Subject: Remote-control mower for steep banks

Hello,

We look after solar parks, dams and road embankments. The steepest parts are still cut on foot with strimmers, and we have had falls. We want a remote-control tracked slope mower, with a petrol engine for the cutter and electric drive to the tracks. We and our dealers would take about 300 a year.

It should cut 800 mm wide. The operator, up to 100 m away, must be able to set the cutting height from the handset, at least from 30 to 140 mm. The machine has to climb, descend and stand still on 45 degree banks, and work at 2.5 km/h or better. Many of our solar tables have their lower edge 750 mm off the ground, and it must mow beneath them.

Our trailers take a machine up to 1,700 mm long, 1,400 mm wide and 400 kg, ready to work. The depots charge at 48 V, so the traction side must be 48 V.

It will meet rain, dust, wet clippings, hidden stones and summer days of 35 °C. Blade tip speed must stay within ANSI B71.4. A stop button on the machine, or a lost radio link, must stop both travel and cutter. The cutter must stand still within 7 seconds, and the machine must stay where it is on the bank. Our crews should be able to tension the tracks and change blades with ordinary spanners.

We understand that you have a general metalworking shop with machining, presses, sheet and tube work, welding and painting, and that foundries, forges, plastics and rubber moulders, gear cutters and electronics assemblers supply you.

Kind regards,
Grounds maintenance manager

# The design

**What a 45 degree bank asks**

I size the drive at the full 400 kg. With a rolling resistance of 0.1, each track must pull 400 × 9.81 × (0.707 + 0.071) / 2 = 1,526 N to climb, and 1,387 N to stand still. The machine must also not rear over its rear wheels, so the layout has to keep the weight low and forward. My mass budget is 337 kg. Adding up the pieces gives nearer 362 kg, so I use that for balance.

**Turning motor speed into track pull**

An eleven-tooth sprocket on a 72 mm pitch track works at a radius of 126 mm, so the climb takes 192 N m a side. At 64 rpm the mower does 3.05 km/h, and the climb needs 192 × 6.73 = 1.29 kW.

A worm reducer is compact and resists being driven backwards. At 70% efficiency, though, it would need 1.85 kW and leave 0.55 kW of heat in a closed box. I choose a bought helical-bevel unit of 49.79:1, rated at 200 N m, with a 1.5 kW brushless motor. These gears don't lock, so each motor gets a 4 N m spring brake: 4 × 49.79 = 199 N m, against 175 to stand on the bank.

The sprocket runs 195 mm outside the reducer's middle. At the 225 N m peak, track pull and 1.5 kN of set tension add up to about 3.3 kN. Overhung, that would tilt the reducer with 640 N m, so a flange bearing carries the shaft's outer end. The shaft is 42CrMo4. Its key bears on the S235 hub with 18 kN over 3 × 55 mm, or 109 MPa.

**A track frame that holds the cut level**

Four bogies a side, 290 mm apart, run on fixed axles. Sprung arms would ride more softly, but the deck hangs from the chassis and the cut would dip with them. At 3 km/h I accept the hard ride.

Each idler sits in a fork on a square slide, pushed by an M16 screw. It moves 32 mm back to change the track and 10 mm forward as the track wears. The worst load comes when the mower reverses or brakes downhill: the taut run then passes round the idler and pushes it back with (750 + 1,786) × 1.67 = 4.2 kN. Barrel and lock nut take the same 24 mm spanner.

**Engine and blade as one low unit**

With the engine on the chassis, a blade belt would have to follow 142 mm of deck travel. I put a 608 cc vertical-shaft engine on the deck, with the cutter on its crankshaft. Its highest point is 661 mm up at the tallest cut, which clears the tables. The price is that stone shocks reach the engine's bearings, and that the cutter turns whenever the engine runs. With a start switch on the lid, someone would stand beside it as it spins up, so a sprung toggle on the handset starts the engine.

Governed to 2,300 rpm, the tips would run at 241 × 0.4005 = 96.5 m/s, which is the standard's limit and leaves nothing for a governor that wanders. I set 2,200 rpm, for 230 × 0.4005 = 92 m/s. Two swinging blades of wear steel fold back from stones. Each weighs about 0.39 kg and pulls 0.39 × 230² × 0.328 = 6.8 kN on its pin. I allow 8 kN, which is 40 MPa of shear in the 16 mm shank. The blades are cranked down 12 mm, so every bolt head stays above the cut.

Grass needs open mouths at the deck's ends, closed by rubber curtains. On a plain round deck the curtain would hang 14 mm from the tips, and its free 60 mm could swing into them. I draw each end out by 65 mm, which puts the free rubber 65 to 80 mm away.

**Lifting without tilting**

Four bell cranks, linked in pairs along the rails, form parallelograms that keep the deck level from 20 to 162 mm of cut. Deck, engine and generator weigh about 115 kg. At the top the lower arms reach 198 mm, so lifting takes 223 N m. A 2,500 N actuator on the 77 mm lever left there gives 192 N m, so one is too weak and two give 384. The controller keeps them together by their Hall counts.

**Keeping the nose down**

The estimated centre of mass lies 290 mm ahead of the rear bogies and 290 mm up at a cut of 89 mm, so the mower rears at 45 degrees. Dropping the deck also swings it 105 mm forward, which raises the limit to about 50 degrees. At the tallest cut it falls to about 41.5. I therefore set the deck well forward and add a tilt sensor. The controller halts a climb at 39 degrees until the cut is below 45 mm, and refuses to climb past 45 degrees. Past 39 degrees it also blocks raising the cut above 45 mm, and backing down with a taller one. For more margin and taller cuts, the traction batteries must move 1.1 m from tail to nose, which brings the centre of mass 24 × 1.1 / 362 = 0.073 m forward. That takes a new bay, and room for it between the front tube and the rising deck has to be worked out. The model has neither this nor the safer brakes, the studs, the fan's filter and the larger, covered resistor that I call for below, and all of them hold up its release.

**Where the electricity and heat go**

Four 12 V batteries make the 48 V supply, and a belt-driven 2 kW generator charges them. A fifth battery on the deck feeds starter, lift and controls. The stop button carries the supply of the relays, contactor, brakes and driver enables, so one press drops them all. The generator then brakes the cutter through a resistor.

Downhill the efficient gears return energy to the batteries, and what these can't take goes to that same 500 W resistor. It stands in free air, 80 mm ahead of the cross tube, because I expect it to exceed 200 °C. The aerial stands outside the steel box. The deck's three leads hang in loops that stay slack at the lowest cut.

**Making 300 a year**

This volume doesn't pay for castings or large press tools. Frame, deck and box are laser-cut and folded sheet with sawn tube, welded and powder coated. Rails and cross tubes share one 50 × 50 × 3 section. Pins, hubs and bushes are turned. The exception is the bogie dish: at 16 a machine, 4,800 a year, it earns a simple drawing tool. Bearing seats are bored and bush seats reamed after welding, since weld heat moves them.

**Building it and getting back in**

The chassis is welded and coated first. The deck, complete with engine and cutter, comes up from below and is hung on its cranks. Wheels and idlers follow, then the motor drivers, gearmotors, electrics and box. Sprockets, outer bearings and tracks go on last.

A gearmotor lifts out under the open lid, once track, sprocket and shaft are off. The belt is reached through a hatch under the deck once the cutter is drawn off.

**Check against the brief**

- Cut width: met, 2 × 400.5 = 801 mm; blades 1 mm shorter would sweep only 799.
- Cutting height: met, 20 to 162 mm.
- Climbing 45 degrees: torque met for a straight climb, 192 of 200 N m, subject to the supplier confirming the rating at 3,200 rpm. Turning on the bank loads one track more and is to be tested. By the estimated centre of mass, about 3 degrees are left before it rears at a cut of 45 mm, so balance under jolts is to be tested too; taller cuts are missed on the steepest banks. Whether the engine's oil supply holds at 45 degrees is for its supplier to confirm. Grip is to be tested, as the lugs must hold a pull equal to the load on the ground. On wet grass it is missed: that rarely gives rubber so much, so the lugs need steel studs. Their length, number and hold in the rubber have to be worked out and tried.
- Standing on 45 degrees: brakes met when new, 199 against 175 N m, but missed for a worn brake, as the margin is too narrow. Brakes of 6 N m would give 299, if the reducer bears that. But in a sudden stop while backing down, even at the lowest cut, the mower rears once the tracks pull more than tan 50° = 1.19 times the load on the ground, which is 2,511 N at 362 kg. Where the grip allows, the 4 N m brakes can already pull 2 × 199 / 0.126 = 3,159 N, or 1.26 times, and 6 N m ones 1.89 times. How to hold harder yet stop gently has to be worked out; that stop and grip are to be tested. Standing takes as much grip as the climb, so on wet grass it is missed too until the tracks have their studs.
- Speed: met on the level and, with charged batteries, uphill, 3.05 against 2.5 km/h. Missed on steep descents: with full batteries the resistor allows 500 / (2,497 × 0.82) = 0.24 m/s, about 0.9 km/h, at 45 degrees. The resistor must grow to 2,000 W, with a thicker lead, for 0.98 m/s or 3.5 km/h, more than the motors run. At √(2,000 / 0.6) = 58 A that lead also outgrows its gland. Its route, and how to keep the heat off the deck's leads and the battery bay, have to be worked out.
- Under the tables: met, 661 of 750 mm.
- Trailer: met, about 1,490 mm long at the lowest cut and 1,241 mm wide. Mass isn't shown yet: it is about 362 of 400 kg by estimate, to be weighed, and the changes I call for have to be added to that.
- 48 V: met, 4 × 12 V in series.
- Tip speed: met, 92 of 96.5 m/s at 2,200 rpm, which leaves the governor 100 rpm to wander. To be tested on every machine, with the governor set lower where it wanders further.
- Stop button and lost radio link: either one cuts the drives and the ignition and sets the brakes; to be tested.
- Cutter stop in 7 s: to be tested; I expect about 5.
- Radio at 100 m, rain, and cooling at 35 °C: to be tested. Dust: missed, as the fan blows it in through 4.8 mm mesh. It needs a filter, and the cooling has to be worked out with that in place. Hidden stones: open. The blades fold back, but the engine's supplier must confirm what shock its crankshaft and bearings take, and whether the curtains stop thrown stones is to be tested. Clippings: missed, as they can settle on the hot resistor. A vented cover must keep them off, and the resistor must be rated for its full 2,000 W beneath it; the vents have to be worked out and tried with dry grass.
- Spanners: met, 24 mm for the tracks, 24 and 36 mm for the blades.

design.py (build123d, millimetres) builds the pieces and their assembly, and ends with product, the parts list, where each made piece names the folder of its shop programs. Its other words: bodies: what moves as one, the first standing still; joins: how the copies of a body hold; joints: a tree, each at 0 in the pose drawn; stops: copies that meet at the end of a range; loops: pins that close a linkage; couples: gears, screws, belts and cables; rolls: how it runs on the floor; cables: drawn only; order: each copy with the way it comes from, and how far; show: about six seconds of the product at work; along: threaded on before the wire is fixed; yearly: how many are made in a year; spec: the ratings, loads, sizes and flows of such a product; drives: what moves each axis. Part 1 of 4:

FILE: design.py
"""Remote-control tracked slope mower: 800 mm cut, petrol engine on a lifting deck, two electric track drives."""
import math
from contextlib import contextmanager
from functools import cache

from build123d import *


# Stock
PLATE, THIN_PLATE, FOLD_T = 6, 5, 4
TUBE, TUBE_WALL, TUBE_R = 50, 3, 6
CLEAR = {3: 3.4, 4: 4.5, 5: 5.5, 6: 6.6, 8: 9, 10: 11, 12: 13}  # clearance holes
LEAD_IN, COLLAR_LEAD_IN, PIN_HOLE = 0.5, 1, 12.5  # pin hole: for an M12 bolt that serves as a pivot, with room for the coat
CLINCH = {4: (5.4, 7.9, 2), 5: (6.4, 8.7, 2), 6: (8.7, 11, 4)}  # self-clinching nuts: hole, diameter, height

# Rubber track 150 x 72 x 43 and its wheels
TRACK_Y, TRACK_W, LINKS = 535, 150, 43
CARCASS, LUG_H, CORD, HORN_H = 17, 13, 8, 22
SPROCKET_X, SPROCKET_Z, SPROCKET_R, SPROCKET_TEETH = -610, 229, 118, 11
IDLER_X, IDLER_Z, IDLER_R, IDLER_TEETH = 542, 252, 95, 9
WHEEL_T, TOOTH_H = 12, 14
BOGIE_PITCH, BOGIE_R = 290, 80
BOGIE_Z = LUG_H + CARCASS + BOGIE_R
BOGIE_XS = [(k - 1.5) * BOGIE_PITCH for k in range(4)]
DISH_T, DISH_SEAT, DISH_WEB, DISH_RIM = 3, 10, 24, 47  # distances from the track's middle
HUB_D, HUB_BAND_D, HUB_L = 58, 62, 48
WHEEL_BEARING, ROLLER_BEARING, AXLE_BORE = (20, 47, 14), (17, 40, 12), 12.5  # 6204 and 6203
ROLLER_X, ROLLER_Z, ROLLER_R, ROLLER_W, ROLLER_GAP, BUSH_COLLAR = -35, 284, 52, 28, 32, 3
ROLLER_RECESS, LUG_GROOVE = (77, 4), (2, 1.5, 8)  # recess: diameter, depth; grooves: width, depth, pitch
FLEX_GROOVE = (6, 1.5, 48)  # across the track's inner face, outside the wheels: width, depth, distance from the middle
WHEEL_SEAT, ROLLER_SEAT = WHEEL_BEARING[1] - 0.02, ROLLER_BEARING[1] - 0.08  # N7 in steel, tighter in PA6
BUSH_SLIP, AXLE_PLAY = 0.03, 0.6  # g6 once plated, for the standing inner rings; a wheel slides in with this play, and its bolt draws the cheeks up
HUB_SPACER = (26, WHEEL_BEARING[0] + 0.5, HUB_L - 2 * WHEEL_BEARING[2])  # between the inner rings, so that the bolt doesn't load the balls
ROLLER_RING = (23, ROLLER_BEARING[0] + 0.5, ROLLER_W - 2 * ROLLER_BEARING[2])  # likewise
WHEEL_LAND, ROLLER_LAND, SAG_R, SPACER_D = 41, 35, 6000, 20
DISH_SECTION = [(0, DISH_SEAT), (39, DISH_SEAT), (54, DISH_WEB), (BOGIE_R, DISH_WEB), (BOGIE_R, DISH_RIM)]
DISH_BEND_R = 6

# Track frame
BEAM_W, BEAM_TOP, BEAM_HALF, SCALLOP = 110, 205, 442, (212, 110)  # scallop: depth of its centre, radius
BEAM_IN, BEAM_OUT = TRACK_Y - BEAM_W / 2, TRACK_Y + BEAM_W / 2
TAB_X, TAB_Y, TAB_BOLT_X, TAB_BOLT_ZS, TAB_TOP = (-455, -391), BEAM_OUT - 1, -438, (227, 268), 286
FOOT_BOLT, FOOT_T = (-385, 187), 12
FLANGE_SQUARE, FLANGE_T, FLANGE_DEPTH = 70, 14, 35.8  # UCF205
SLEEVE_X, SLIDE, SLIDE_WALL, SLIDE_X, SLIDE_PLAY = (140, 388), 45, 4, (190, 420), 1.2
SLEEVE_H = SLIDE + SLIDE_PLAY + FOLD_T
SLIDE_Z = BEAM_TOP + (SLIDE + SLIDE_PLAY) / 2
THRUST_X, CLIP_PLAY, FORK_GAP = 33, 0.8, HUB_L + 2 * BUSH_COLLAR + AXLE_PLAY
TENSION_RANGE = (SLEEVE_X[1] - SLIDE_X[1], 10)  # back to change the track, forward as it wears; 21 mm of thread still bear there
SCREW_D, SCREW_PITCH, STUD_L, STUD_HEAD = 16, 2, 94, (42, 6)
BARREL_D, BARREL_L, BARREL_TAP, SPIGOT, CLIP_GROOVE = 30, 82, (65, 14, 69.5), (12, 12), (10, 1.3)  # tap: thread depth, drill, its depth
BARREL_HEX = (24, 14)  # across flats and length: the same spanner as the lock nut
FORK_Z = (BEAM_TOP + 2, 268)

# Track drive
DRIVE_Y, MOTOR_OFFSET, REDUCER_RATIO = 409, 8.5, 49.79  # inner face of the drive plate; the motor's axis behind the output's
REDUCER_FACE, REDUCER_FLANGE_D, REDUCER_SPIGOT, REDUCER_PCD = 69, 110, (80, 3), 94  # KAZ37 B14 output flange, its face from the reducer's middle
REDUCER_HALF, REDUCER_X, REDUCER_Z, MOTOR_FLANGE_D = 50, (-100, 64), (-71, 110), 120  # the housing, from the output's axis
HOLLOW_BORE, HOLLOW_D, HOLLOW_HALF = 30, 45, 60  # KAZ37 hollow output shaft
REDUCER_Y = DRIVE_Y - REDUCER_FACE
SHAFT_D, SHAFT_COLLAR_D, SHAFT_Y, COLLAR_Y = 25, 36, (REDUCER_Y - HOLLOW_HALF + 1, 576), (REDUCER_Y + HOLLOW_HALF, 475)
SHAFT_PLAY = 0.02
KEY, KEY_SINK, KEY_RISE, KEY_GRIP = (8, 7, 63), 4, 3.3, 0.03  # keyways P9
KEY_SEATS = [(360, HOLLOW_BORE), (508, SHAFT_D)]  # the key's middle in y, and the shaft's diameter there
DRIVE_HUB_D, DRIVE_HUB_STEP = 50, 44
DRIVE_HUB_L = TRACK_Y + WHEEL_T / 2 - COLLAR_Y[1]
SHAFT_L, SHAFT_TAP = SHAFT_Y[1] - SHAFT_Y[0], (10, 26, 8.5, 32)  # thread, its depth, tap drill, its depth
HUB_KEYWAY, SET_SCREW_Z = SHAFT_D / 2 + KEY_RISE, 22
PINION_R, OUTPUT_WHEEL_R, MOTOR_Z, MOTOR_R, MOTOR_RPM = 12, 55, (139, 302), 46, 3200
MOTOR_PLUG = (-52, 232)  # behind the motor's axis, above the output's
REDUCER_BOLT_HOLE = 8.5

# Chassis
RAIL_Y, RAIL_Z, RAIL_X, CORNER_ANGLE, FRONT_X = 370, 435, (-502, 355), 30, 540
RAIL_TOP, RAIL_OUT = RAIL_Z + TUBE / 2, RAIL_Y + TUBE / 2
CORNER_L = (FRONT_X - RAIL_X[1]) / math.cos(math.radians(CORNER_ANGLE))
FRONT_HALF = RAIL_Y - CORNER_L * math.sin(math.radians(CORNER_ANGLE))
LOW_X, LOW_Z, LOW_HALF = -500, 170, BEAM_IN - FOOT_T  # lower cross tube
LEG_X, LEG_W, LEG_DEPTH, LEG_SPLAY, LEG_TOP = 330, 48, 42, 20, (404, 445)
RAIL_BOLT_XS, RAIL_SPACER_HOLE, RAIL_SPACER = (-84, -20), 14, (13.7, 8.5, TUBE - TUBE_WALL)
BUMPER_X, BUMPER_Z, BUMPER_D, BUMPER_WALL = 635, 432, 38, 2
BUMPER_HALF, BUMPER_BEND_R, BUMPER_ANGLE, BUMPER_END, BRACKET_Y = 487, 90, 63, 80, 200
GUARD_HALF, GUARD_T, GUARD_X, GUARD_APEX = 265, 2, 540, 552
BRACKET_REACH, BRACKET_EYE, BRACKET_TOP = 34, 28, 26  # cable bracket

# Deck lift
CRANK_X, CRANK_PITCH, UPPER_ARM, LOWER_ARM = -292, 460, (18, 91), (-160, -130)
CRANK_XS = (CRANK_X, CRANK_X + CRANK_PITCH)
LINK_Z, HANGER_Z = RAIL_Z + UPPER_ARM[1], RAIL_Z + LOWER_ARM[1]
LINK_H, HANGER_H, EYE_R, RIB_XS = 30, 40, 18, (-156, -138)
PIVOT_D, PIVOT_L, PIVOT_HOLE = 24.8, 63, 25
PIVOT_BUSH, PIVOT_FLANGE, PIVOT_GRIP = (18, 20, 17), (26, 1), 0.03  # ISO 3547 flanged bush: bore, outside, length
PIVOT_SPACER = (PIVOT_BUSH[0] - 0.1, 12.2, PIVOT_L + 2 * PIVOT_FLANGE[1] + 1)  # 0.1 of play and 1 of end float
POST_PIN, ROD_PIN = (-436, 580), (-62, 595)
ACTUATOR_L = math.dist(POST_PIN, ROD_PIN)
ACTUATOR_RANGE, CRANK_RANGE = (-56, 34), (-35.5, 23.5)  # between the limit switches: cut 20 to 162 high
CLEVIS_FLOOR = LINK_Z + LINK_H / 2 - ROD_PIN[1]
RAIL_HOLES = [(x - RAIL_X[0], PIVOT_HOLE) for x in CRANK_XS] + [(x - RAIL_X[0], CLEAR[8]) for x in RAIL_BOLT_XS]
PIVOT_HOLES = [(0, PIVOT_HOLE), (CRANK_PITCH, PIVOT_HOLE)]
EYE_HALF, ACTUATOR_MOTOR_X = TUBE / 2 - 0.5, 70

# Deck and blade
DECK_X, DECK_R, DECK_TOP, DECK_T, SKIRT_T, SKIRT_H = 110, 415, 215, 4, 3, 128  # well forward, so that the mower doesn't rear on 45 degrees
HOOD, MOUTH_ANGLE, MOUTH_H = 65, 84, 60  # each end is drawn out by a hood: the curtain hangs 80 outside the tips, further than its free 60 can reach
CURTAIN_ANGLE, CURTAIN_T, CURTAIN_H, STRAP_H, STRAP_T, CURTAIN_SCREW_DROP = 96, 4, 120, 25, 2, 24
CURTAIN_TOP = STRAP_H / 2 - CURTAIN_SCREW_DROP
CURTAIN_SCREWS = [k * 15 for k in range(-3, 4)]
BRIDGE_TOP, BRIDGE_HALF, BRIDGE_FOOT = HANGER_Z - HANGER_H / 2, 150, 188
BRIDGE_BOLTS = [(x, y) for x in (-173, 173) for y in (-310, 0, 310)]
ENGINE_PCD, CRANKSHAFT_D, CRANKSHAFT_L, ENGINE_KEY = 254, 28.58, 109.5, (6.35, 6.35, 90)  # SAE 1 1/8 x 4 5/16 inch shaft
ENGINE_RPM = 2200  # governed: 92 m/s at the tips, within ANSI B71.4
GENERATOR_Y, GENERATOR_EARS, GENERATOR_SHAFT, GENERATOR_TRAVEL = 229, 80, 17, 30
SLED, DRAW_BOLT_DROP = (190, 30, 75, 50), 32  # the generator's sled: width, reach inward and outward, depth of its flange
SIGHT_AT, SIGHT_D = (-52, 150), 25
BELT_Z, PULLEY_W, PULLEY_DS = BRIDGE_TOP - 26, 24, (146, 77)
CUT_R, BLADE_Z, BLADE_T, BLADE_W, BLADE_PIVOT_R, BLADE_BEVEL = 400, 89, 6, 70, 255, 30  # each blade pulls on its pin with 6.8 kN; 8 kN is allowed for
BLADE_ROOT_R, BLADE_KNEE, BLADE_DROP, BLADE_SLOPE, BLADE_BEND_R = 24, 39, 12, 15, 18  # cranked down, so that all bolt heads lie above the cut
CARRIER_T, BLADE_PLAY, BLADE_HUB_D, BLADE_HUB_STEP = 8, 0.5, 54, 48
PIN_HEAD, PIN_SHOULDER, PIN_THREAD, PIN_SLIP = (36, 7), (26, BLADE_T + BLADE_PLAY), (16, 2, 34), 0.04  # head across flats; thread: size, pitch, shank length
CARRIER_Z = BLADE_Z + BLADE_DROP + PIN_SHOULDER[1]
BLADE_HUB_L, BLADE_HUB_SEAT, BLADE_HUB_RELIEF = BELT_Z - PULLEY_W / 2 - CARRIER_Z, 75, 30
HATCH_AT, HATCH_OPENING, HATCH_LAP, HATCH_T = (0, 90), (210, 400), 27, 3
HATCH_SCREWS = [(s * (HATCH_OPENING[0] + HATCH_LAP) / 2, HATCH_AT[1] + k * 170) for s in (-1, 1) for k in (-1, 0, 1)]
BRIDGE_H, CAP_Y = BRIDGE_TOP - DECK_TOP, 374.5
GENERATOR_BOLTS = [(x, GENERATOR_Y) for x in (-GENERATOR_EARS, GENERATOR_EARS)]
ENGINE_KEYWAY, SHROUD_TOP = CRANKSHAFT_D / 2 + 3, 286
ENGINE_KEY_Z, GENERATOR_KEY = 3 - CRANKSHAFT_L + ENGINE_KEY[2] / 2, (5, 5, 18)
BLADE_L, BLADE_EDGE_FROM = CUT_R - BLADE_PIVOT_R - 1, 88  # the tip's corner sweeps a radius of 400.5
BELT_TOP_W, BELT_BOTTOM_W, BELT_H = 13, 7.5, 8  # section A

# Box and lid
BOX_REAR, BOX_FRONT, BOX_HALF, BOX_T, BOX_RIM, RIM_W = -763, -472, 433, 2, 443, 18
KINK_Z, EAR = 258, (-745, 216)
NOTCH_HALF, NOTCH_TOP, NOTCH_R = (250, 287), 274, 14
BOX_SCREW, BOX_STAY = (-736, 416), (-565, 395)  # above the track; the stay is screwed from inside, ahead of the motor
BOSS_D, BOSS_L = 18, BOX_HALF - BOX_T - DRIVE_Y - PLATE
LID_HALF, LID_T, LID_Z, LID_FOLD, LID_RIDGE_X, LID_TOP, LID_FRONT = 425, 1.5, 445, 490, -657, 600, -497
LID_SECTION = [(LID_FRONT, LID_TOP), (LID_RIDGE_X, LID_TOP), (BOX_REAR, LID_FOLD), (BOX_REAR, LID_Z)]
STOP_Y, METER_Y, SWITCH_Y = 0, 100, 200
METER, ROCKER = (66, 30), (19.4, 13.1)  # panel cut-outs
FAN_AT, FAN_SQUARE, SOCKET_SCREWS, HOOK_HOLE = (-549, 523), 82.5, 42, (-749, 466)
SOCKETS = {"Traction socket": (-626, 534, 20), "Starter socket": (-626, 484, 16)}  # x, z, barrel: neither takes the other's plug
LATCH_Y, LATCH_Z, KEEPER_Z, LATCH_SCREWS, BAIL_PIN = 290, 398, 468, 24, (-20, 22)
HINGE_AT, HINGE_Y, HINGE_SCREWS, LEAF_REACH = (-492, 604), 200, 36, 30
HINGE_BAR, CLIP_REACH, TOP_SEAL = (26, 2 * (LID_HALF - LID_T), 6), 19, (10, 6)
TRANSMITTER_AT = (-594, -56)
BAIL_END = (-11, KEEPER_Z + 7 - LATCH_Z)
HINGE_YS = [s * HINGE_Y + k * HINGE_SCREWS / 2 for s in (-1, 1) for k in (-1, 1)]
TRANSMITTER, TRANSMITTER_SEAM, TRANSMITTER_FACE = (132, 142), 54, 73

# Battery bay
BULKHEAD_X, BULKHEAD_T, BULKHEAD_HALF, BULKHEAD_TOP = RAIL_X[0], 3, 338, LID_TOP - LID_T - TOP_SEAL[1] * 0.7
BATTERY, BATTERY_GAP, FOAM = (181, 77, 170), 2, 4  # foam takes up the cases' tolerance: 3 mm sheet in the gaps, 6 mm strip squeezed to 4
WALL_X = LOW_X - TUBE / 2 - BOX_T  # rear face of the front wall
BATTERY_X = WALL_X - FOAM - BATTERY[0] / 2
FLOOR_X, FLOOR_Z, TROUGH_Y, TROUGH_Z, DRAIN_D = (2 * BATTERY_X - WALL_X, WALL_X + BOX_T), 178, 282, 153, 6  # a trough under each reducer
KNEE, APRON_LEAN, APRON_LAP, APRON_SCREW = (FLOOR_X[0] - BOX_T, 192), 24, 30, (190, 18)  # screw: y, and distance up the slope
BATTERY_PITCH, SHIM = BATTERY[1] + BATTERY_GAP, (BATTERY[0] - 2, BATTERY[2] - 2, 3)
LINER, PAD, COVER_PAD = (310, 10, 6), (15, 310, 6), (80, 15, 6)
STRAP_W, HOLD_BOLT_Y = 40, 186
HOLD_HALF, HOLD_TOP = 2 * BATTERY_PITCH - BATTERY_GAP / 2 + FOAM + BULKHEAD_T, BATTERY[2] + FOAM + BULKHEAD_T
STARTER_X, COVER_REAR, COVER_FOOT, COVER_STOP = 347, -110, 122, (100, 30)  # the starter battery lies on the deck's nose, its poles to the rear
COVER_ROOM = (BATTERY[2] / 2 + FOAM, BATTERY[0] / 2 + FOAM, BATTERY[1] + FOAM)  # half length, half width, height
COVER_SCREWS = [(x, y) for x in (-40, 65) for y in (-111, 111)]
DRIVER_AT, DRIVER_SCREWS = (245, 310), (164, 60)
BOARD, BOARD_T, BOARD_AT, STANDOFF = (190, 110), 1.6, (0, 528), 10
BOARD_POSTS = [(x, y) for x in (-90, 90) for y in (-50, 50)] + [(-17, -12)]  # on the board, whose x runs to the right side
PLUGS = {"battery": (68, -45), "left driver": (32, -46), "right driver": (3, -46), "contactor": (-19, -46), "regulator": (-35, -46), "engine": (-62, -46),
         "receiver": (-85, 2), "tilt": (-85, -30), "main switch": (78, 46), "stop": (62, 46), "left lift": (31.6, 46), "right lift": (-10.4, 46),
         "fan": (-62, 46)}  # y, z from the board's middle
MODULES = {"Receiver": (-135, 565, 62, 32, 18), "Contactor": (-150, 506, 76, 60, 48), "Main breaker": (-240, 515, 66, 36, 44), "Regulator": (170, 505, 116, 72, 40),
           "Fuse box": (134, 564, 58, 34, 30)}  # y, z, screw spacing, height, depth
WALL_MODULES, RESISTOR = {"Shunt": (-187, 330, 70, 24, 22), "Tilt sensor": (186, 340, 46, 36, 20)}, (0, 425, 320, 60, 30)
RESISTOR_GAP, RESISTOR_BRACKET = 80, (18, 10, 22)  # free air ahead of the upper cross tube; bracket: height, reach inward and outward from its screw
RESISTOR_X = BULKHEAD_X + RESISTOR_GAP
AERIAL_AT = (-258, 566)
GLANDS = {"right lift": (-295, 562), "left lift": (295, 562), "engine": (-295, 484), "generator": (295, 484), "resistor": (260, 484), "supply": (295, 520)}
POLE = (70, 16, BATTERY[2] + 7)

# Lengths of tube, and turned bushes (seat diameter and length, collar diameter and length)
TUBES = {
    "Tension slide": dict(start=0, end=SLIDE_X[1] - SLIDE_X[0], h=SLIDE, w=SLIDE, wall=SLIDE_WALL),
    "Rail": dict(start=0, end=RAIL_X[1] - RAIL_X[0], mitres=(0, -CORNER_ANGLE / 2)),
    "Corner tube": dict(start=0, end=CORNER_L, mitres=(CORNER_ANGLE / 2, (CORNER_ANGLE - 90) / 2)),
    "Front tube": dict(start=-FRONT_HALF, end=FRONT_HALF, mitres=((90 - CORNER_ANGLE) / 2, (CORNER_ANGLE - 90) / 2)),
    "Upper cross tube": dict(start=-DRIVE_Y, end=DRIVE_Y),
    "Lower cross tube": dict(start=-LOW_HALF, end=LOW_HALF),
    "Link": dict(start=-EYE_R, end=CRANK_PITCH + EYE_R, h=LINK_H, wall=2, r=3),
    "Hanger": dict(start=-EYE_R, end=DECK_X + BRIDGE_HALF - CRANK_X - LOWER_ARM[0], h=HANGER_H),
}
BUSHES = {
    "Bogie bush": (WHEEL_BEARING[0] - BUSH_SLIP, WHEEL_BEARING[2] + 9, 26, (BEAM_W - HUB_L - AXLE_PLAY) / 2 - FOLD_T),
    "Idler bush": (WHEEL_BEARING[0] - BUSH_SLIP, WHEEL_BEARING[2] + 9, 26, BUSH_COLLAR),
    "Roller bush": (ROLLER_BEARING[0] - BUSH_SLIP, ROLLER_BEARING[2] + 1.5, 23, BUSH_COLLAR),
}

X, Y, Z = Vector(1, 0, 0), Vector(0, 1, 0), Vector(0, 0, 1)
ON = (Align.CENTER, Align.CENTER, Align.MIN)
SLOPE_UP = Vector(LID_RIDGE_X - BOX_REAR, 0, LID_TOP - LID_FOLD)
SLOPE = Plane(Vector(BOX_REAR, 0, LID_FOLD) + SLOPE_UP * 0.55, x_dir=Y, z_dir=Y.cross(SLOPE_UP) * -1)
APRON = Plane((KNEE[0], 0, KNEE[1]), x_dir=-Y, z_dir=(-X).rotate(Axis.Y, -APRON_LEAN))  # y runs up the slope


# ---------------------------------------------------------------- sketching helpers
def polar(r, degrees):
    return r * math.cos(math.radians(degrees)), r * math.sin(math.radians(degrees))


def square(w, h=None):
    return [(i * w / 2, j * (h or w) / 2) for i in (-1, 1) for j in (-1, 1)]


def wrap(circles):
    """A closed outline, anticlockwise, tangent to circles (x, y, r). It passes a negative r as a hollow; r = 0 is a corner."""
    pairs = list(zip(circles, circles[1:] + circles[:1]))
    heads = [math.atan2(b[1] - a[1], b[0] - a[0]) + math.asin((a[2] - b[2]) / math.dist(a[:2], b[:2])) for a, b in pairs]
    on = lambda c, head: Vector(c[0] + c[2] * math.sin(head), c[1] - c[2] * math.cos(head))
    edges = []
    for (a, b), before, head in zip(pairs, heads[-1:] + heads, heads):
        if a[2]:
            turn = (head - before) % math.tau if a[2] > 0 else -((before - head) % math.tau)
            edges.append(Edge.make_three_point_arc(on(a, before), on(a, before + turn / 2), on(a, head)))
        edges.append(Edge.make_line(on(a, head), on(b, head)))
    return edges


def outline(circles):
    return Face(Wire(wrap(circles)))


def folded(points, t, r):
    """The section of a folded sheet: points run along one face, the metal lies to their left, r is the inside radius."""
    points = [Vector(*p) for p in points]
    ways = [(b - a).normalized() for a, b in zip(points, points[1:])]
    left, edges, ends = [Z.cross(w) for w in ways], [], []
    for depth in (0, t):
        here = start = points[0] + left[0] * depth
        for k in range(1, len(ways)):
            turn = math.atan2(ways[k - 1].cross(ways[k]).Z, ways[k - 1].dot(ways[k]))
            to_centre = r + t if turn > 0 else -r
            centre = points[k] - ways[k - 1] * abs(to_centre * math.tan(turn / 2)) + left[k - 1] * to_centre
            arc = [centre + n * (depth - to_centre) for n in (left[k - 1], (left[k - 1] + left[k]).normalized(), left[k])]
            edges += [Edge.make_line(here, arc[0]), Edge.make_three_point_arc(*arc)]
            here = arc[2]
        edges.append(Edge.make_line(here, points[-1] + left[-1] * depth))
        ends.append((start, points[-1] + left[-1] * depth))
    face = Face(Wire(edges + [Edge.make_line(a, b) for a, b in zip(*ends)]))
    return face if face.normal_at().Z > 0 else -face


def block(x0, x1, y0, y1, z0, z1, r=0, along=Axis.Z):
    box = Solid.make_box(x1 - x0, y1 - y0, z1 - z0, Plane((x0, y0, z0)))
    return box.fillet(r, box.edges().filter_by(along)) if r else box


def rod(start, end, d):
    way = Vector(end) - Vector(start)
    return Solid.make_cylinder(d / 2, way.length, Plane(start, z_dir=way))


def holes(points, d):
    """Round holes in the sketch that is open."""
    with Locations(*points):
        Circle(d / 2, mode=Mode.SUBTRACT)


def rims(part, *heights):
    """The round edges of a turned piece at these heights."""
    return [e for e in part.edges().filter_by(GeomType.CIRCLE) if any(abs(e.arc_center.Z - z) < 1e-3 for z in heights)]


def box_tube(start, end, h=TUBE, w=TUBE, wall=TUBE_WALL, r=TUBE_R, mitres=(0, 0)):
    """Rectangular tube along x, its ends mitred in plan."""
    with BuildPart() as tube:
        with BuildSketch(Plane.YZ.offset(start - w)):
            RectangleRounded(w, h, r)
            RectangleRounded(w - 2 * wall, h - 2 * wall, r - wall, mode=Mode.SUBTRACT)
        extrude(amount=end - start + 2 * w)
        split(bisect_by=Plane((start, 0, 0), z_dir=(*polar(1, mitres[0]), 0)), keep=Keep.TOP)
        split(bisect_by=Plane((end, 0, 0), z_dir=(*polar(1, mitres[1]), 0)), keep=Keep.BOTTOM)
    return tube.part


# ---------------------------------------------------------------- track
def track_path(offset):
    """The loop at this distance outside the face that the wheels run on."""
    wheels = [(SPROCKET_X, SPROCKET_Z, SPROCKET_R), (BOGIE_XS[0], BOGIE_Z, BOGIE_R), (BOGIE_XS[-1], BOGIE_Z, BOGIE_R),
              (IDLER_X, IDLER_Z, IDLER_R), (ROLLER_X, ROLLER_Z + ROLLER_R + SAG_R, -SAG_R)]
    return wrap([(x, z, r + offset) for x, z, r in wheels])


@cache
def track_station(link):
    """The plane at this link on the cord line: x along the track, z out of the loop."""
    edges = track_path(CORD)
    run = link / LINKS % 1 * sum(e.length for e in edges)
    for edge in edges:
        if run <= edge.length:
            point, way = edge.position_at(run / edge.length), edge.tangent_at(run / edge.length)
            return Plane((point.X, 0, point.Y), x_dir=(way.X, 0, way.Y), z_dir=(way.Y, 0, -way.X))
        run -= edge.length


def tooth_way(x, z, r):
    """The direction from a wheel's axis to a track hole that lies on it."""
    return min((track_station(k).origin - Vector(x, 0, z) for k in range(LINKS)), key=lambda v: abs(v.length - r - CORD))


def make_track():
    """Rubber track with steel inserts and cord: a hole and two guide horns a pitch, staggered hooked lugs."""
    half, top = TRACK_W / 2, CARCASS - CORD
    with BuildPart() as lug:
        with BuildSketch(Plane.XY.offset(-3)):
            Polygon((-17, 11), (32, 11), (32, 24), (17, 38), (17, half - 1), (-17, half - 1), align=None)
        with BuildSketch(Plane.XY.offset(top + LUG_H)):
            Polygon((-10, 15), (25, 15), (25, 21), (10, 35), (10, half - 18), (-10, half - 18), align=None)
        loft(ruled=True)
        width, depth, pitch = LUG_GROOVE
        for x in (-pitch / 2, pitch / 2):  # two grooves run out over the lug's shoulder
            with BuildSketch(Plane.YZ.offset(x)):
                Polygon((half - 19, top + LUG_H + 1), (half - 19 - depth, top + LUG_H), (half - 2 - depth, -3), (half, -3), (half, top + LUG_H + 1), align=None)
            extrude(amount=width / 2, both=True, mode=Mode.SUBTRACT)
    with BuildPart() as horns:
        for side in (-1, 1):
            with BuildSketch(Plane.XZ.offset(side * 15)):
                Polygon((-7, -CORD - HORN_H), (7, -CORD - HORN_H), (17, -CORD + 3), (-17, -CORD + 3), align=None)
            extrude(amount=5, both=True)
    with BuildPart() as track:
        with BuildSketch(Plane(track_station(0).origin, x_dir=Y, z_dir=Y.cross(track_station(0).z_dir))) as section:
            Polygon((-half, -CORD), (half, -CORD), (half, 0), (half - 25, top), (25 - half, top), (-half, 0), align=None)
        sweep(section.sketch, path=Plane.XZ * Wire(track_path(CORD)))
        other = lug.part.mirror(Plane.XZ)
        add([track_station(k + 0.25).location * lug.part for k in range(LINKS)]
            + [track_station(k + 0.75).location * other for k in range(LINKS)]
            + [track_station(k + 0.5).location * horns.part for k in range(LINKS)])
        width, depth, start = FLEX_GROOVE
        pockets = [block(-15, 15, -8, 8, -12, 12)] + [block(-width / 2, width / 2, a, b, -12, depth - CORD) for a, b in ((-half - 1, -start), (start, half + 1))]
        add([track_station(k).location * pocket for k in range(LINKS) for pocket in pockets] + [block(-800, 800, -half, half, -10, 0)], mode=Mode.SUBTRACT)
    return track.part


def toothed_wheel(r, teeth, bore, spokes):
    with BuildPart() as wheel:
        with BuildSketch() as disc:
            Circle(r)
            with PolarLocations(r, teeth):
                Polygon((-3, -13), (TOOTH_H, -6), (TOOTH_H, 6), (-3, 13), align=None)
            fillet([v for v in disc.vertices() if math.hypot(v.X, v.Y) > r + 1], 3)
            half = 180 / spokes
            window = outline([(52, 0, 7), (*polar(r - 29, -half / 2), 7), (*polar(r - 29, half / 2), 7)])
            with PolarLocations(0, spokes):
                add(window, mode=Mode.SUBTRACT)
            Circle(bore / 2, mode=Mode.SUBTRACT)
        extrude(amount=WHEEL_T / 2, both=True)
    return wheel.part


def make_sprocket():
    return toothed_wheel(SPROCKET_R, SPROCKET_TEETH, DRIVE_HUB_STEP + 0.3, 7)


def make_idler():
    return toothed_wheel(IDLER_R, IDLER_TEETH, HUB_BAND_D + 0.3, 6)


def make_bogie_dish():
    with BuildPart() as dish:
        with BuildSketch(Plane.XZ):
            add(folded(DISH_SECTION, DISH_T, DISH_BEND_R))
        revolve(axis=Axis.Z)
        Cylinder(HUB_D / 2 + 0.15, 4 * DISH_WEB, mode=Mode.SUBTRACT)
    return dish.part


def make_wheel_hub():
    """Carries two dishes against its band, or the idler on it; the bearings stop on the land between their seats."""
    seat, width = WHEEL_SEAT, WHEEL_BEARING[2]
    with BuildPart() as hub:
        Cylinder(HUB_D / 2, HUB_L)
        Cylinder(HUB_BAND_D / 2, 2 * DISH_SEAT)
        Cylinder(WHEEL_LAND / 2, HUB_L, mode=Mode.SUBTRACT)
        with Locations((0, 0, (HUB_L - width) / 2), (0, 0, (width - HUB_L) / 2)):
            Cylinder(seat / 2, width, mode=Mode.SUBTRACT)
        chamfer(rims(hub, -HUB_L / 2, HUB_L / 2), LEAD_IN)
    return hub.part


def make_carrier_roller():
    """Origin midway between its bearings; the rim stands proud of the outer face, toward +z."""
    seat, width, rim = ROLLER_SEAT, ROLLER_BEARING[2], ROLLER_RECESS[1]
    with BuildPart() as roller:
        with Locations((0, 0, -ROLLER_W / 2)):
            Cylinder(ROLLER_R, ROLLER_W + rim, align=ON)
        chamfer(rims(roller, -ROLLER_W / 2, ROLLER_W / 2 + rim), 3)
        with Locations((0, 0, ROLLER_W / 2)):
            Cylinder(ROLLER_RECESS[0] / 2, rim, align=ON, mode=Mode.SUBTRACT)
        Cylinder(ROLLER_LAND / 2, ROLLER_W, mode=Mode.SUBTRACT)
        with Locations((0, 0, (ROLLER_W - width) / 2), (0, 0, (width - ROLLER_W) / 2)):
            Cylinder(seat / 2, width, mode=Mode.SUBTRACT)
        chamfer([e for e in rims(roller, -ROLLER_W / 2, ROLLER_W / 2) if e.radius < seat / 2 + 1], 1)
    return roller.part


def collared_bush(d, length, collar_d, collar):
    """A bush with its collar below z = 0; an M12 bolt clamps it end to end."""
    with BuildPart() as bush:
        Cylinder(d / 2, length, align=ON)
        with Locations((0, 0, -collar)):
            Cylinder(collar_d / 2, collar, align=ON)
        Cylinder(AXLE_BORE / 2, 2 * (length + collar), mode=Mode.SUBTRACT)
        for z, lead_in in ((length, LEAD_IN), (-collar, COLLAR_LEAD_IN)):
            chamfer([e for e in rims(bush, z) if e.radius > AXLE_BORE / 2 + 1], lead_in)
    return bush.part


def make_bogie_bush():
    return collared_bush(*BUSHES["Bogie bush"])


def make_idler_bush():
    return collared_bush(*BUSHES["Idler bush"])


def make_roller_bush():
    return collared_bush(*BUSHES["Roller bush"])


def sleeve(d, bore, length):
    with BuildPart() as piece:
        Cylinder(d / 2, length)
        chamfer(rims(piece, -length / 2, length / 2), LEAD_IN)
        Cylinder(bore / 2, length, mode=Mode.SUBTRACT)
    return piece.part


def make_roller_spacer():
    return sleeve(SPACER_D, AXLE_BORE, ROLLER_GAP - AXLE_PLAY)


def make_hub_spacer():
    return sleeve(*HUB_SPACER)


def make_roller_ring():
    return sleeve(*ROLLER_RING)


# ---------------------------------------------------------------- track frame
def beam_side(top):
    """The scalloped side of a track beam up to this height, with the four bogie axles; origin on the beam's top."""
    axle = BOGIE_Z - BEAM_TOP
    half = [(-BEAM_HALF, top, 0), (-BEAM_HALF, -2 * FOLD_T - 1, 0), (BOGIE_XS[0] - 2, axle, 42), (8 - BOGIE_PITCH, -SCALLOP[0], -SCALLOP[1]),
            (BOGIE_XS[1], axle + 40, 78), (0, -SCALLOP[0], -SCALLOP[1])]
    with BuildSketch() as side:
        add(outline(half + [(-x, z, r) for x, z, r in half[-2::-1]]))
        holes([(x, axle) for x in BOGIE_XS], CLEAR[12])
    return side.sketch


def make_track_beam_right():
    """The top and the outer cheek; the inner cheek is welded under its edge"""
    with BuildPart() as beam:
        with BuildSketch(Plane.YZ):
            add(folded([(BEAM_W / 2, 0), (-BEAM_W / 2, 0), (-BEAM_W / 2, -150)], FOLD_T, FOLD_T))
        extrude(amount=BEAM_HALF + 50, both=True)
        with BuildSketch(Plane.XZ):
            add(beam_side(1))
        extrude(amount=BEAM_W, both=True, mode=Mode.INTERSECT)
        with BuildSketch():  # the idler's teeth pass here when the track is slackened
            with Locations((BEAM_HALF, 0)):
                SlotOverall(110, 24)
        extrude(amount=-FOLD_T, mode=Mode.SUBTRACT)
    return beam.part


def make_track_beam_left():
    with BuildPart() as beam:
        add(make_track_beam_right().mirror(Plane.XZ))
    return beam.part


def make_beam_cheek():
    with BuildPart() as cheek:
        with BuildSketch(Plane.XZ):
            add(beam_side(-FOLD_T))
            holes([(FOOT_BOLT[0], FOOT_BOLT[1] - BEAM_TOP)], CLEAR[10])
        extrude(amount=FOLD_T / 2, both=True)
    return cheek.part


def make_plate_tab():
    with BuildPart() as tab:
        with BuildSketch(Plane.XZ) as face:
            with Locations((TAB_X[0] - TAB_BOLT_X, 0)):
                Rectangle(TAB_X[1] - TAB_X[0], TAB_TOP - BEAM_TOP, align=Align.MIN)
            fillet(face.vertices().group_by(Axis.Y)[-1], 6)
            holes([(0, z - BEAM_TOP) for z in TAB_BOLT_ZS], CLEAR[10])
        extrude(amount=PLATE / 2, both=True)
    return tab.part


def make_bearing_plate():
    """Carries the sprocket's outboard bearing; origin on the shaft."""
    front, under = TAB_X[1] - 8 - SPROCKET_X, BEAM_TOP + 4 - SPROCKET_Z
    with BuildPart() as plate:
        with BuildSketch(Plane.XZ) as face:
            Polygon((-51, -51), (72, -51), (98, under), (front, under), (front, TAB_TOP - 2 - SPROCKET_Z), (-51, 51), align=None)
            fillet(face.vertices(), 8)
            holes(square(FLANGE_SQUARE) + [(TAB_BOLT_X - SPROCKET_X, z - SPROCKET_Z) for z in TAB_BOLT_ZS], CLEAR[10])
        extrude(amount=PLATE / 2, both=True)
    return plate.part


def make_foot_plate():
    """Joins the beam's inner cheek to the lower cross tube; origin on that tube's axis."""
    with BuildPart() as plate:
        with BuildSketch(Plane.XZ) as face:
            Polygon((-68, -8), (-36, -36), (135, -36), (135, 34), (-68, 34), align=None)
            fillet(face.vertices(), 8)
            holes([(FOOT_BOLT[0] - LOW_X, FOOT_BOLT[1] - LOW_Z)], CLEAR[10])
            Circle(6, mode=Mode.SUBTRACT)  # vents the tube
        extrude(amount=FOOT_T / 2, both=True)
    return plate.part


def make_roller_cheek():
    """Origin on the roller's axle."""
    foot = BEAM_TOP - ROLLER_Z
    with BuildPart() as cheek:
        with BuildSketch(Plane.XZ):
            add(outline([(-58, foot, 0), (THRUST_X - ROLLER_X, foot, 0), (THRUST_X - ROLLER_X, foot + 30, 0), (0, 0, 20), (-58, foot + 40, 0)]))
            Circle(CLEAR[12] / 2, mode=Mode.SUBTRACT)
        extrude(amount=THIN_PLATE / 2, both=True)
    return cheek.part


def make_tension_sleeve():
    """A channel, stitch welded to the beam over the shimmed slide, so that the play doesn't hang on a tube's bore; origin on the beam's top."""
    half = (SLIDE + SLIDE_PLAY) / 2 + FOLD_T
    with BuildPart() as channel:
        with BuildSketch(Plane.YZ):
            add(folded([(half, 0), (half, SLEEVE_H), (-half, SLEEVE_H), (-half, 0)], FOLD_T, FOLD_T))
        extrude(amount=SLEEVE_X[1] - SLEEVE_X[0])
    return channel.part


def make_thrust_plate():
    """Across the roller's cheeks, behind the barrel; origin on the screw's axis."""
    with BuildPart() as plate:
        with BuildSketch(Plane.YZ) as face:
            with Locations((0, BEAM_TOP - SLIDE_Z)):
                Rectangle(ROLLER_GAP + 2 * THIN_PLATE, 43, align=(Align.CENTER, Align.MIN))
            fillet(face.vertices().group_by(Axis.Y)[-1], 8)
            Circle(SPIGOT[0] / 2 + 0.2, mode=Mode.SUBTRACT)
        extrude(amount=PLATE)
    return plate.part


def make_tension_barrel():
    """A long nut, turned by the hexagon at its rear end; origin on its thrust face. An E-clip keeps its spigot in the plate."""
    depth, drill, drilled = BARREL_TAP
    with BuildPart() as barrel:
        Cylinder(BARREL_D / 2, BARREL_L, align=ON)
        add(rod((0, 0, 0), (0, 0, -SPIGOT[1]), SPIGOT[0]))
        chamfer(rims(barrel, BARREL_L, -SPIGOT[1]), LEAD_IN)
        with Locations((0, 0, -PLATE - CLIP_PLAY - CLIP_GROOVE[1])):
            add(ring(CLIP_GROOVE[0], BARREL_D, CLIP_GROOVE[1]), mode=Mode.SUBTRACT)
        add([rod((0, 0, BARREL_L), (0, 0, BARREL_L - depth), SCREW_D), rod((0, 0, BARREL_L), (0, 0, BARREL_L - drilled), drill)], mode=Mode.SUBTRACT)
        with BuildSketch():
            Circle(BARREL_D)
            RegularPolygon(BARREL_HEX[0] / 2, 6, major_radius=False, mode=Mode.SUBTRACT)
        extrude(amount=BARREL_HEX[1], mode=Mode.SUBTRACT)
    return barrel.part


def make_tension_stud():
    """Its head is welded over the end of the slide."""
    with BuildPart() as stud:
        Cylinder(STUD_HEAD[0] / 2, STUD_HEAD[1], align=ON)
        Cylinder(SCREW_D / 2, STUD_HEAD[1] + STUD_L, align=ON)
        chamfer(rims(stud, STUD_HEAD[1] + STUD_L), 1.5)
    return stud.part


def make_tension_slide():
    return box_tube(**TUBES["Tension slide"])


def make_fork_web():
    """Origin on the slide's axis."""
    with BuildPart() as web:
        with BuildSketch(Plane.YZ):
            with Locations((0, sum(FORK_Z) / 2 - SLIDE_Z)):
                Rectangle(FORK_GAP, FORK_Z[1] - FORK_Z[0])
            Circle(3, mode=Mode.SUBTRACT)  # vents the slide
        extrude(amount=PLATE)
    return web.part


def make_fork_cheek():
    """Origin on the idler's axle."""
    back, low, high = SLIDE_X[1] - IDLER_X, FORK_Z[0] - IDLER_Z, FORK_Z[1] - IDLER_Z
    with BuildPart() as cheek:
        with BuildSketch(Plane.XZ):
            add(outline([(back, low, 0), (back + 62, low + 10, 10), (0, 2, 25), (back, high, 0)]))
            Circle(CLEAR[12] / 2, mode=Mode.SUBTRACT)
        extrude(amount=PLATE / 2, both=True)
    return cheek.part


# ---------------------------------------------------------------- track drive
REDUCER_BOLTS = [polar(REDUCER_PCD / 2, 45 + 90 * k) for k in range(4)]


def make_drive_plate():
    """Hangs between the two rear cross tubes, carries the reducer and is the side wall of the bay; origin on the output shaft."""
    tube_rear, tube_top, front, rear = LOW_X - TUBE / 2, LOW_Z + TUBE / 2, RAIL_X[0], BOX_REAR + 2 * BOX_T
    low, top, apron_top = TROUGH_Z - 5, BOX_RIM - 2 * BOX_T, KNEE[1] + (KNEE[0] - rear) / math.tan(math.radians(APRON_LEAN))
    corners = [(KNEE[0], low), (tube_rear, low), (tube_rear, tube_top), (LOW_X + 20, tube_top), (LOW_X + 20, 225), (front - 18, 285), (front - 18, 395),
               (front, 405), (front, RAIL_TOP + 4), (front - 60, RAIL_TOP + 4), (front - 85, top), (rear, top), (rear, apron_top), KNEE]
    local = lambda points: [(x - SPROCKET_X, z - SPROCKET_Z) for x, z in points]
    with BuildPart() as plate:
        with BuildSketch(Plane.XZ):
            Polygon(*local(corners), align=None)
            Circle(REDUCER_SPIGOT[0] / 2 + 0.2, mode=Mode.SUBTRACT)
            holes(REDUCER_BOLTS, REDUCER_BOLT_HOLE)
            holes(local([BOX_SCREW, BOX_STAY]), CLEAR[6])
        extrude(amount=PLATE / 2, both=True)
    return plate.part


def make_box_boss():
    with BuildPart() as boss:
        Cylinder(BOSS_D / 2, BOSS_L, align=ON)
        chamfer(rims(boss, 0, BOSS_L), LEAD_IN)
        Cylinder(3, BOSS_L, align=ON, mode=Mode.SUBTRACT)
    return boss.part


def make_sprocket_shaft():
    """Origin at the inner end; DIN 6885 keyways for the reducer and the sprocket hub."""
    with BuildPart() as shaft:
        Cylinder((SHAFT_D - SHAFT_PLAY) / 2, SHAFT_L, align=ON)
        Cylinder((HOLLOW_BORE - SHAFT_PLAY) / 2, COLLAR_Y[0] - SHAFT_Y[0], align=ON)
        chamfer(rims(shaft, 0, SHAFT_L), 1)
        with Locations((0, 0, COLLAR_Y[0] - SHAFT_Y[0])):
            Cylinder(SHAFT_COLLAR_D / 2, COLLAR_Y[1] - COLLAR_Y[0], align=ON)
        Cylinder(SHAFT_TAP[0] / 2, SHAFT_TAP[1], align=ON, mode=Mode.SUBTRACT)
        Cylinder(SHAFT_TAP[2] / 2, SHAFT_TAP[3], align=ON, mode=Mode.SUBTRACT)
        for y, d in KEY_SEATS:
            with BuildSketch(Plane.YZ.offset(d / 2 - KEY_SINK)):
                with Locations((0, y - SHAFT_Y[0])):
                    SlotOverall(KEY[2] - KEY_GRIP, KEY[0] - KEY_GRIP, rotation=90)
            extrude(amount=KEY[1], mode=Mode.SUBTRACT)
    return shaft.part


def make_sprocket_hub():
    with BuildPart() as hub:
        Cylinder(DRIVE_HUB_D / 2, DRIVE_HUB_L - WHEEL_T, align=ON)
        Cylinder(DRIVE_HUB_STEP / 2, DRIVE_HUB_L, align=ON)
        Cylinder(SHAFT_D / 2, DRIVE_HUB_L, align=ON, mode=Mode.SUBTRACT)
        chamfer(rims(hub, 0, DRIVE_HUB_L), LEAD_IN)
        add(block(0, HUB_KEYWAY, -KEY[0] / 2, KEY[0] / 2, 0, DRIVE_HUB_L), mode=Mode.SUBTRACT)
        add(rod((0, 0, SET_SCREW_Z), (-DRIVE_HUB_D, 0, SET_SCREW_Z), 8), mode=Mode.SUBTRACT)
    return hub.part


def parallel_key(w, h, length):
    with BuildPart() as key:
        with BuildSketch(Plane.YZ):
            SlotOverall(length, w, rotation=90)
        extrude(amount=h)
    return key.part


def make_reducer_housing():
    """Origin on the output shaft; the motor stands upright on it."""
    neck = Vector(-MOTOR_OFFSET, 0, MOTOR_Z[0])
    with BuildPart() as housing:
        add(block(*REDUCER_X, -REDUCER_HALF, REDUCER_HALF, *REDUCER_Z, 22, Axis.Y))
        add([rod(neck - Z * 40, neck, 2 * MOTOR_R), rod(neck - Z * 10, neck, MOTOR_FLANGE_D)])
        add([rod((0, -16, 0), (0, 16, 0), 2 * OUTPUT_WHEEL_R + 4), rod((0, -REDUCER_HALF, 0), (0, REDUCER_HALF, 0), HOLLOW_D + 0.1),
             rod((-MOTOR_OFFSET, 0, 0), neck, 2 * PINION_R + 0.1)], mode=Mode.SUBTRACT)
    return housing.part


REDUCER_TAPS = [((x, y, REDUCER_FACE), (x, y, REDUCER_HALF)) for x, y in REDUCER_BOLTS]


def make_reducer_flange():
    """On the reducer's outboard side; origin in the reducer's middle, z outward."""
    with BuildPart() as flange:
        add([rod(Z * REDUCER_HALF, Z * REDUCER_FACE, REDUCER_FLANGE_D), rod(Z * REDUCER_FACE, Z * (REDUCER_FACE + REDUCER_SPIGOT[1]), REDUCER_SPIGOT[0])])
        chamfer(rims(flange, REDUCER_FACE + REDUCER_SPIGOT[1]), LEAD_IN)
        Cylinder(31, 2 * REDUCER_FACE, align=ON, mode=Mode.SUBTRACT)
        add([rod(a, b, 8) for a, b in REDUCER_TAPS], mode=Mode.SUBTRACT)
    return flange.part


def make_output_wheel():
    """The last helical wheel on its hollow shaft."""
    with BuildPart() as wheel:
        Cylinder(HOLLOW_D / 2, 2 * HOLLOW_HALF)
        Cylinder(OUTPUT_WHEEL_R, 31.8)
        Cylinder(HOLLOW_BORE / 2, 2 * HOLLOW_HALF, mode=Mode.SUBTRACT)
        add(block(0, HOLLOW_BORE / 2 + KEY_RISE, -KEY[0] / 2, KEY[0] / 2, -HOLLOW_HALF, HOLLOW_HALF), mode=Mode.SUBTRACT)
    return wheel.part

def make_motor_stator():
    """Origin on the motor's axis, level with the output shaft."""
    x, z = MOTOR_PLUG
    with BuildPart() as stator:
        add(rod((0, 0, MOTOR_Z[0]), (0, 0, MOTOR_Z[1]), 2 * MOTOR_R))
        with PolarLocations(MOTOR_R, 20):
            add(block(-4, 4, -2.5, 2.5, MOTOR_Z[0] + 15, MOTOR_Z[1] - 15), mode=Mode.SUBTRACT)
        add(block(x - 10, x + 18, -20, 20, z - 22, z + 22, 4))  # plug for phases, Hall sensors and brake
        add([rod((0, 0, MOTOR_Z[0] + 18), (0, 0, MOTOR_Z[1] - 18), 52), rod((0, 0, MOTOR_Z[0]), (0, 0, MOTOR_Z[1]), 19.1)], mode=Mode.SUBTRACT)
    return stator.part


def make_motor_rotor():
    with BuildPart() as rotor:
        add(rod((0, 0, OUTPUT_WHEEL_R + 0.5), (0, 0, MOTOR_Z[0] - 0.1), 2 * PINION_R))
        add(rod((0, 0, REDUCER_Z[1]), (0, 0, MOTOR_Z[1] + 20), 19))
        add(rod((0, 0, MOTOR_Z[0] + 20), (0, 0, MOTOR_Z[1] - 20), 51))
    return rotor.part


def make_motor_brake():
    with BuildPart() as brake:
        add(rod((0, 0, MOTOR_Z[1]), (0, 0, MOTOR_Z[1] + 34), 86))
        fillet(rims(brake, MOTOR_Z[1] + 34), 8)
        add(rod((0, 0, MOTOR_Z[1]), (0, 0, MOTOR_Z[1] + 22), 19.1), mode=Mode.SUBTRACT)
    return brake.part


def make_flange_housing():
    """UCF205; the grease nipple stands toward +x."""
    with BuildPart() as housing:
        with BuildSketch():
            RectangleRounded(95, 95, 12)
            holes(square(FLANGE_SQUARE), 12)
        extrude(amount=FLANGE_T)
        Cylinder(34, 27, align=ON)
        add(rod((30, 0, 20), (56, 0, 20), 7))
        Cylinder(17.05, 80, mode=Mode.SUBTRACT)
    return housing.part


def make_flange_ring():
    with BuildPart() as ring:
        add(rod((0, 0, 1.7), (0, 0, FLANGE_DEPTH), 34))
        Cylinder(SHAFT_D / 2, 80, mode=Mode.SUBTRACT)
    return ring.part


def make_grease_cap():
    with BuildPart() as cap:
        Cylinder(7, 14, align=ON)
        fillet(rims(cap, 14), 5)
        Cylinder(3.5, 6, align=ON, mode=Mode.SUBTRACT)
    return cap.part


# ---------------------------------------------------------------- chassis


def cross_drilled(tube, drills):
    with BuildPart() as piece:
        add(tube)
        with BuildSketch(Plane.XZ):
            for x, d in drills:
                with Locations((x, 0)):
                    Circle(d / 2)
        extrude(amount=TUBE, both=True, mode=Mode.SUBTRACT)
    return piece.part


def make_rail():
    with BuildPart() as rail:
        add(cross_drilled(box_tube(**TUBES["Rail"]), RAIL_HOLES))
        add([rod((x - RAIL_X[0], -TUBE, 0), (x - RAIL_X[0], 0, 0), RAIL_SPACER_HOLE) for x in RAIL_BOLT_XS], mode=Mode.SUBTRACT)
    return rail.part


def make_rail_spacer():
    """Goes in through the rail's inner wall, so that a bolt doesn't crush the tube"""
    return sleeve(*RAIL_SPACER)


def make_corner_tube():
    return box_tube(**TUBES["Corner tube"])


def make_front_tube():
    return box_tube(**TUBES["Front tube"])


def make_upper_cross_tube():
    return box_tube(**TUBES["Upper cross tube"])


def make_lower_cross_tube():
    return box_tube(**TUBES["Lower cross tube"])


def make_leg():
    """A splayed channel from the rail down to the beam; origin at the top of its web, +y outward."""
    down, inward = Vector(*polar(1, LEG_SPLAY - 90)), Vector(*polar(1, LEG_SPLAY + 180))
    local = lambda y, z: Vector(y - LEG_TOP[0], z - LEG_TOP[1])
    corner, under = local(BEAM_IN, BEAM_TOP), local(RAIL_OUT, RAIL_Z - TUBE / 2)
    foot = down * corner.dot(down) - inward
    with BuildPart() as leg:
        with BuildSketch(Plane((0, 0, 0), x_dir=X, z_dir=(0, -down.X, -down.Y))):
            add(folded([(LEG_W / 2, -LEG_DEPTH), (LEG_W / 2, 0), (-LEG_W / 2, 0), (-LEG_W / 2, -LEG_DEPTH)], FOLD_T, FOLD_T))
        extrude(amount=-340)
        with BuildSketch(Plane.YZ):
            Polygon(-inward, inward * (under.X / inward.X), under, under - X * 40, corner + Vector(-70, -55), corner + Vector(0, -55), corner, foot, align=None)
        extrude(amount=LEG_W, both=True, mode=Mode.INTERSECT)
    return leg.part


def make_post():
    """Origin on the actuator's rear pin."""
    foot, top = RAIL_Z - TUBE / 2 + TUBE_R - POST_PIN[1], RAIL_TOP - POST_PIN[1]
    with BuildPart() as post:
        with BuildSketch(Plane.XZ):
            add(outline([(-14, foot + 5, 5), (50, foot + 5, 5), (45, top, 10), (0, 0, 19)]))
            Circle(PIN_HOLE / 2, mode=Mode.SUBTRACT)
        extrude(amount=THIN_PLATE / 2, both=True)
    return post.part


BUMPER_END_AT = Vector(-BUMPER_BEND_R * (1 - polar(1, BUMPER_ANGLE)[0]) - polar(BUMPER_END, BUMPER_ANGLE)[1],
                       -BUMPER_HALF - polar(BUMPER_BEND_R, BUMPER_ANGLE)[1] - polar(BUMPER_END, BUMPER_ANGLE)[0])
BUMPER_HEADING = Vector(*polar(1, 90 - BUMPER_ANGLE))


def make_bumper():
    with BuildPart() as bumper:
        with BuildLine() as path:
            first = Line(BUMPER_END_AT, BUMPER_END_AT + BUMPER_HEADING * BUMPER_END)
            JernArc(first @ 1, BUMPER_HEADING, BUMPER_BEND_R, BUMPER_ANGLE)
            Line((0, -BUMPER_HALF), (0, BUMPER_HALF))
            last = JernArc((0, BUMPER_HALF), Y, BUMPER_BEND_R, BUMPER_ANGLE)
            Line(last @ 1, last @ 1 + (last % 1) * BUMPER_END)
        with BuildSketch(Plane(BUMPER_END_AT, z_dir=BUMPER_HEADING)):
            Circle(BUMPER_D / 2)
            Circle(BUMPER_D / 2 - BUMPER_WALL, mode=Mode.SUBTRACT)
        sweep(path=path.wire())
    return bumper.part


def make_bumper_bracket():
    """Origin on the bumper's axis"""
    back = FRONT_X + TUBE / 2 - BUMPER_X
    with BuildPart() as bracket:
        with BuildSketch(Plane.XZ):
            Polygon((back, -17), (-12, -17), (-12, 17), (back, 22), align=None)
            Circle(BUMPER_D / 2, mode=Mode.SUBTRACT)
        extrude(amount=PLATE / 2, both=True)
    return bracket.part


def make_guard():
    """An upturned vee from the front tube down onto the bumper; origin under its rear leg."""
    apex, centre = Vector(0, GUARD_APEX - RAIL_TOP), Vector(BUMPER_X - GUARD_X, BUMPER_Z - RAIL_TOP)
    reach, r = centre - apex, BUMPER_D / 2 + GUARD_T
    toe = apex + reach.rotate(Axis.Z, math.degrees(math.asin(r / reach.length))).normalized() * (math.sqrt(reach.length ** 2 - r ** 2) + 2)
    with BuildPart() as guard:
        with BuildSketch(Plane.XZ):
            add(folded([toe, apex, (0, 0)], GUARD_T, 3))
        extrude(amount=GUARD_HALF, both=True)
    return guard.part


def make_cable_bracket():
    """Inside the rail; the deck's leads hang from its eye. Origin between its bolts, +y inward"""
    span = RAIL_BOLT_XS[1] - RAIL_BOLT_XS[0]
    with BuildPart() as bracket:
        with BuildSketch(Plane.YZ):
            add(folded([(BRACKET_REACH + BRACKET_EYE / 2 + 8, BRACKET_TOP), (0, BRACKET_TOP), (0, -14)], BULKHEAD_T, BULKHEAD_T))
        extrude(amount=span / 2 + 14, both=True)
        with BuildSketch(Plane.XZ):
            with Locations((-span / 2, 0), (span / 2, 0)):
                Circle(CLEAR[8] / 2)
        extrude(amount=-BULKHEAD_T, mode=Mode.SUBTRACT)
        add(rod((0, BRACKET_REACH, 0), (0, BRACKET_REACH, 30), BRACKET_EYE), mode=Mode.SUBTRACT)
    return bracket.part


# ---------------------------------------------------------------- deck lift
def make_crank():
    """Origin on the rail pivot."""
    with BuildPart() as crank:
        with BuildSketch(Plane.XZ):
            add(outline([(*LOWER_ARM, EYE_R), (0, 2, 26), (*UPPER_ARM, EYE_R), (-159, -22, -60)]))
            holes([(0, 0), UPPER_ARM, LOWER_ARM], PIN_HOLE)
        extrude(amount=PLATE / 2, both=True)
    return crank.part


def make_inner_arm():
    """Doubles the crank's lower arm inside the rail"""
    with BuildPart() as arm:
        with BuildSketch(Plane.XZ):
            add(outline([(*LOWER_ARM, EYE_R), (0, 0, 21)]))
            holes([(0, 0), LOWER_ARM], PIN_HOLE)
        extrude(amount=PLATE / 2, both=True)
    return arm.part


def make_hanger_rib():
    """A pair of these stands on the hanger's outer face."""
    with BuildPart() as rib:
        with BuildSketch(Plane.YZ) as face:
            Rectangle(12, HANGER_H - 2, align=(Align.MIN, Align.CENTER))
            fillet(face.vertices().group_by(Axis.X)[-1], 5)
        extrude(amount=THIN_PLATE / 2, both=True)
    return rib.part


def make_link():
    return cross_drilled(box_tube(**TUBES["Link"]), PIVOT_HOLES)


def make_hanger():
    return cross_drilled(box_tube(**TUBES["Hanger"]), PIVOT_HOLES)


def make_pivot_sleeve():
    return sleeve(PIVOT_D, PIVOT_BUSH[1], PIVOT_L)


def make_pivot_spacer():
    """Clamped to the crank by its bolt, at 60 N m; it turns in the two bushes of a sleeve."""
    return sleeve(*PIVOT_SPACER)


def make_pivot_bush():
    """Origin under its flange."""
    bore, outside, length = PIVOT_BUSH
    with BuildPart() as bush:
        add(ring(bore, *PIVOT_FLANGE))
        with Locations((0, 0, PIVOT_FLANGE[1] - length)):
            add(ring(bore, outside + PIVOT_GRIP, length))
    return bush.part


def make_clevis_left():
    """Half of the U on the link, origin on the actuator's front pin. The U is too deep for the brake, so its halves are welded"""
    floor, half = CLEVIS_FLOOR, TUBE / 2 + FOLD_T
    with BuildPart() as clevis:
        with BuildSketch(Plane.YZ):
            add(folded([(0, floor), (half, floor), (half, 30)], FOLD_T, FOLD_T))
        extrude(amount=60, both=True)
        with BuildSketch(Plane.XZ):
            add(outline([(-18, floor - 1, 0), (44, floor - 1, 0), (14, -28, 30), (0, 0, 18)]))
            Circle(PIN_HOLE / 2, mode=Mode.SUBTRACT)
        extrude(amount=2 * half, both=True, mode=Mode.INTERSECT)
    return clevis.part


def make_clevis_right():
    with BuildPart() as clevis:
        add(make_clevis_left().mirror(Plane.XZ))
    return clevis.part


def make_actuator_eye():
    """The actuator's pieces have their origin at the rear eye, z along the rod and x toward the motor."""
    with BuildPart() as eye:
        add([rod((-EYE_HALF, 0, 0), (EYE_HALF, 0, 0), 26), rod((0, 0, 0), (0, 0, 38), 34), block(-26, 26, -26, 26, 36, 45, 10)])
        add(rod((-30, 0, 0), (30, 0, 0), 12.1), mode=Mode.SUBTRACT)
    return eye.part


def make_actuator_housing():
    with BuildPart() as housing:
        with BuildSketch(Plane.XY.offset(45)) as gearcase:
            Polygon((-29, -20), (-12, -36), (62, -36), (101, -20), (101, 20), (62, 36), (-12, 36), (-29, 20), align=None)
            fillet(gearcase.vertices(), 6)
        extrude(amount=72)
        add([rod((0, 0, 117), (0, 0, 155), 50), rod((ACTUATOR_MOTOR_X, 0, 117), (ACTUATOR_MOTOR_X, 0, 165), 54)])
        fillet(rims(housing, 155, 165), 4)
        add([block(0, 26, y - 5, y + 5, 117, 140, 3) for y in (-30, 30)])  # screw bosses
        add([rod((-12, y, z), (-25, y, z), 7) for y in (-28, 28) for z in (52, 110)])  # case screws
        add(rod((0, 0, 125), (0, 0, 160), 34), mode=Mode.SUBTRACT)
    return housing.part


def make_actuator_tube():
    with BuildPart() as tube:
        add(rod((0, 0, 125), (0, 0, 277), 34))
        add(rod((0, 0, 128), (0, 0, 277), 25.1), mode=Mode.SUBTRACT)
    return tube.part


def make_actuator_wiper():
    with BuildPart() as cap:
        with Locations((0, 0, 277)):
            add(ring(25.1, 36, 6))
        chamfer([e for e in rims(cap, 283) if e.radius > 15], 1.5)
    return cap.part


def make_actuator_rod():
    with BuildPart() as ram:
        add([rod((0, 0, 190), (0, 0, ACTUATOR_L), 25), rod((-EYE_HALF, 0, ACTUATOR_L), (EYE_HALF, 0, ACTUATOR_L), 27)])
        add(rod((-30, 0, ACTUATOR_L), (30, 0, ACTUATOR_L), 12.1), mode=Mode.SUBTRACT)
    return ram.part
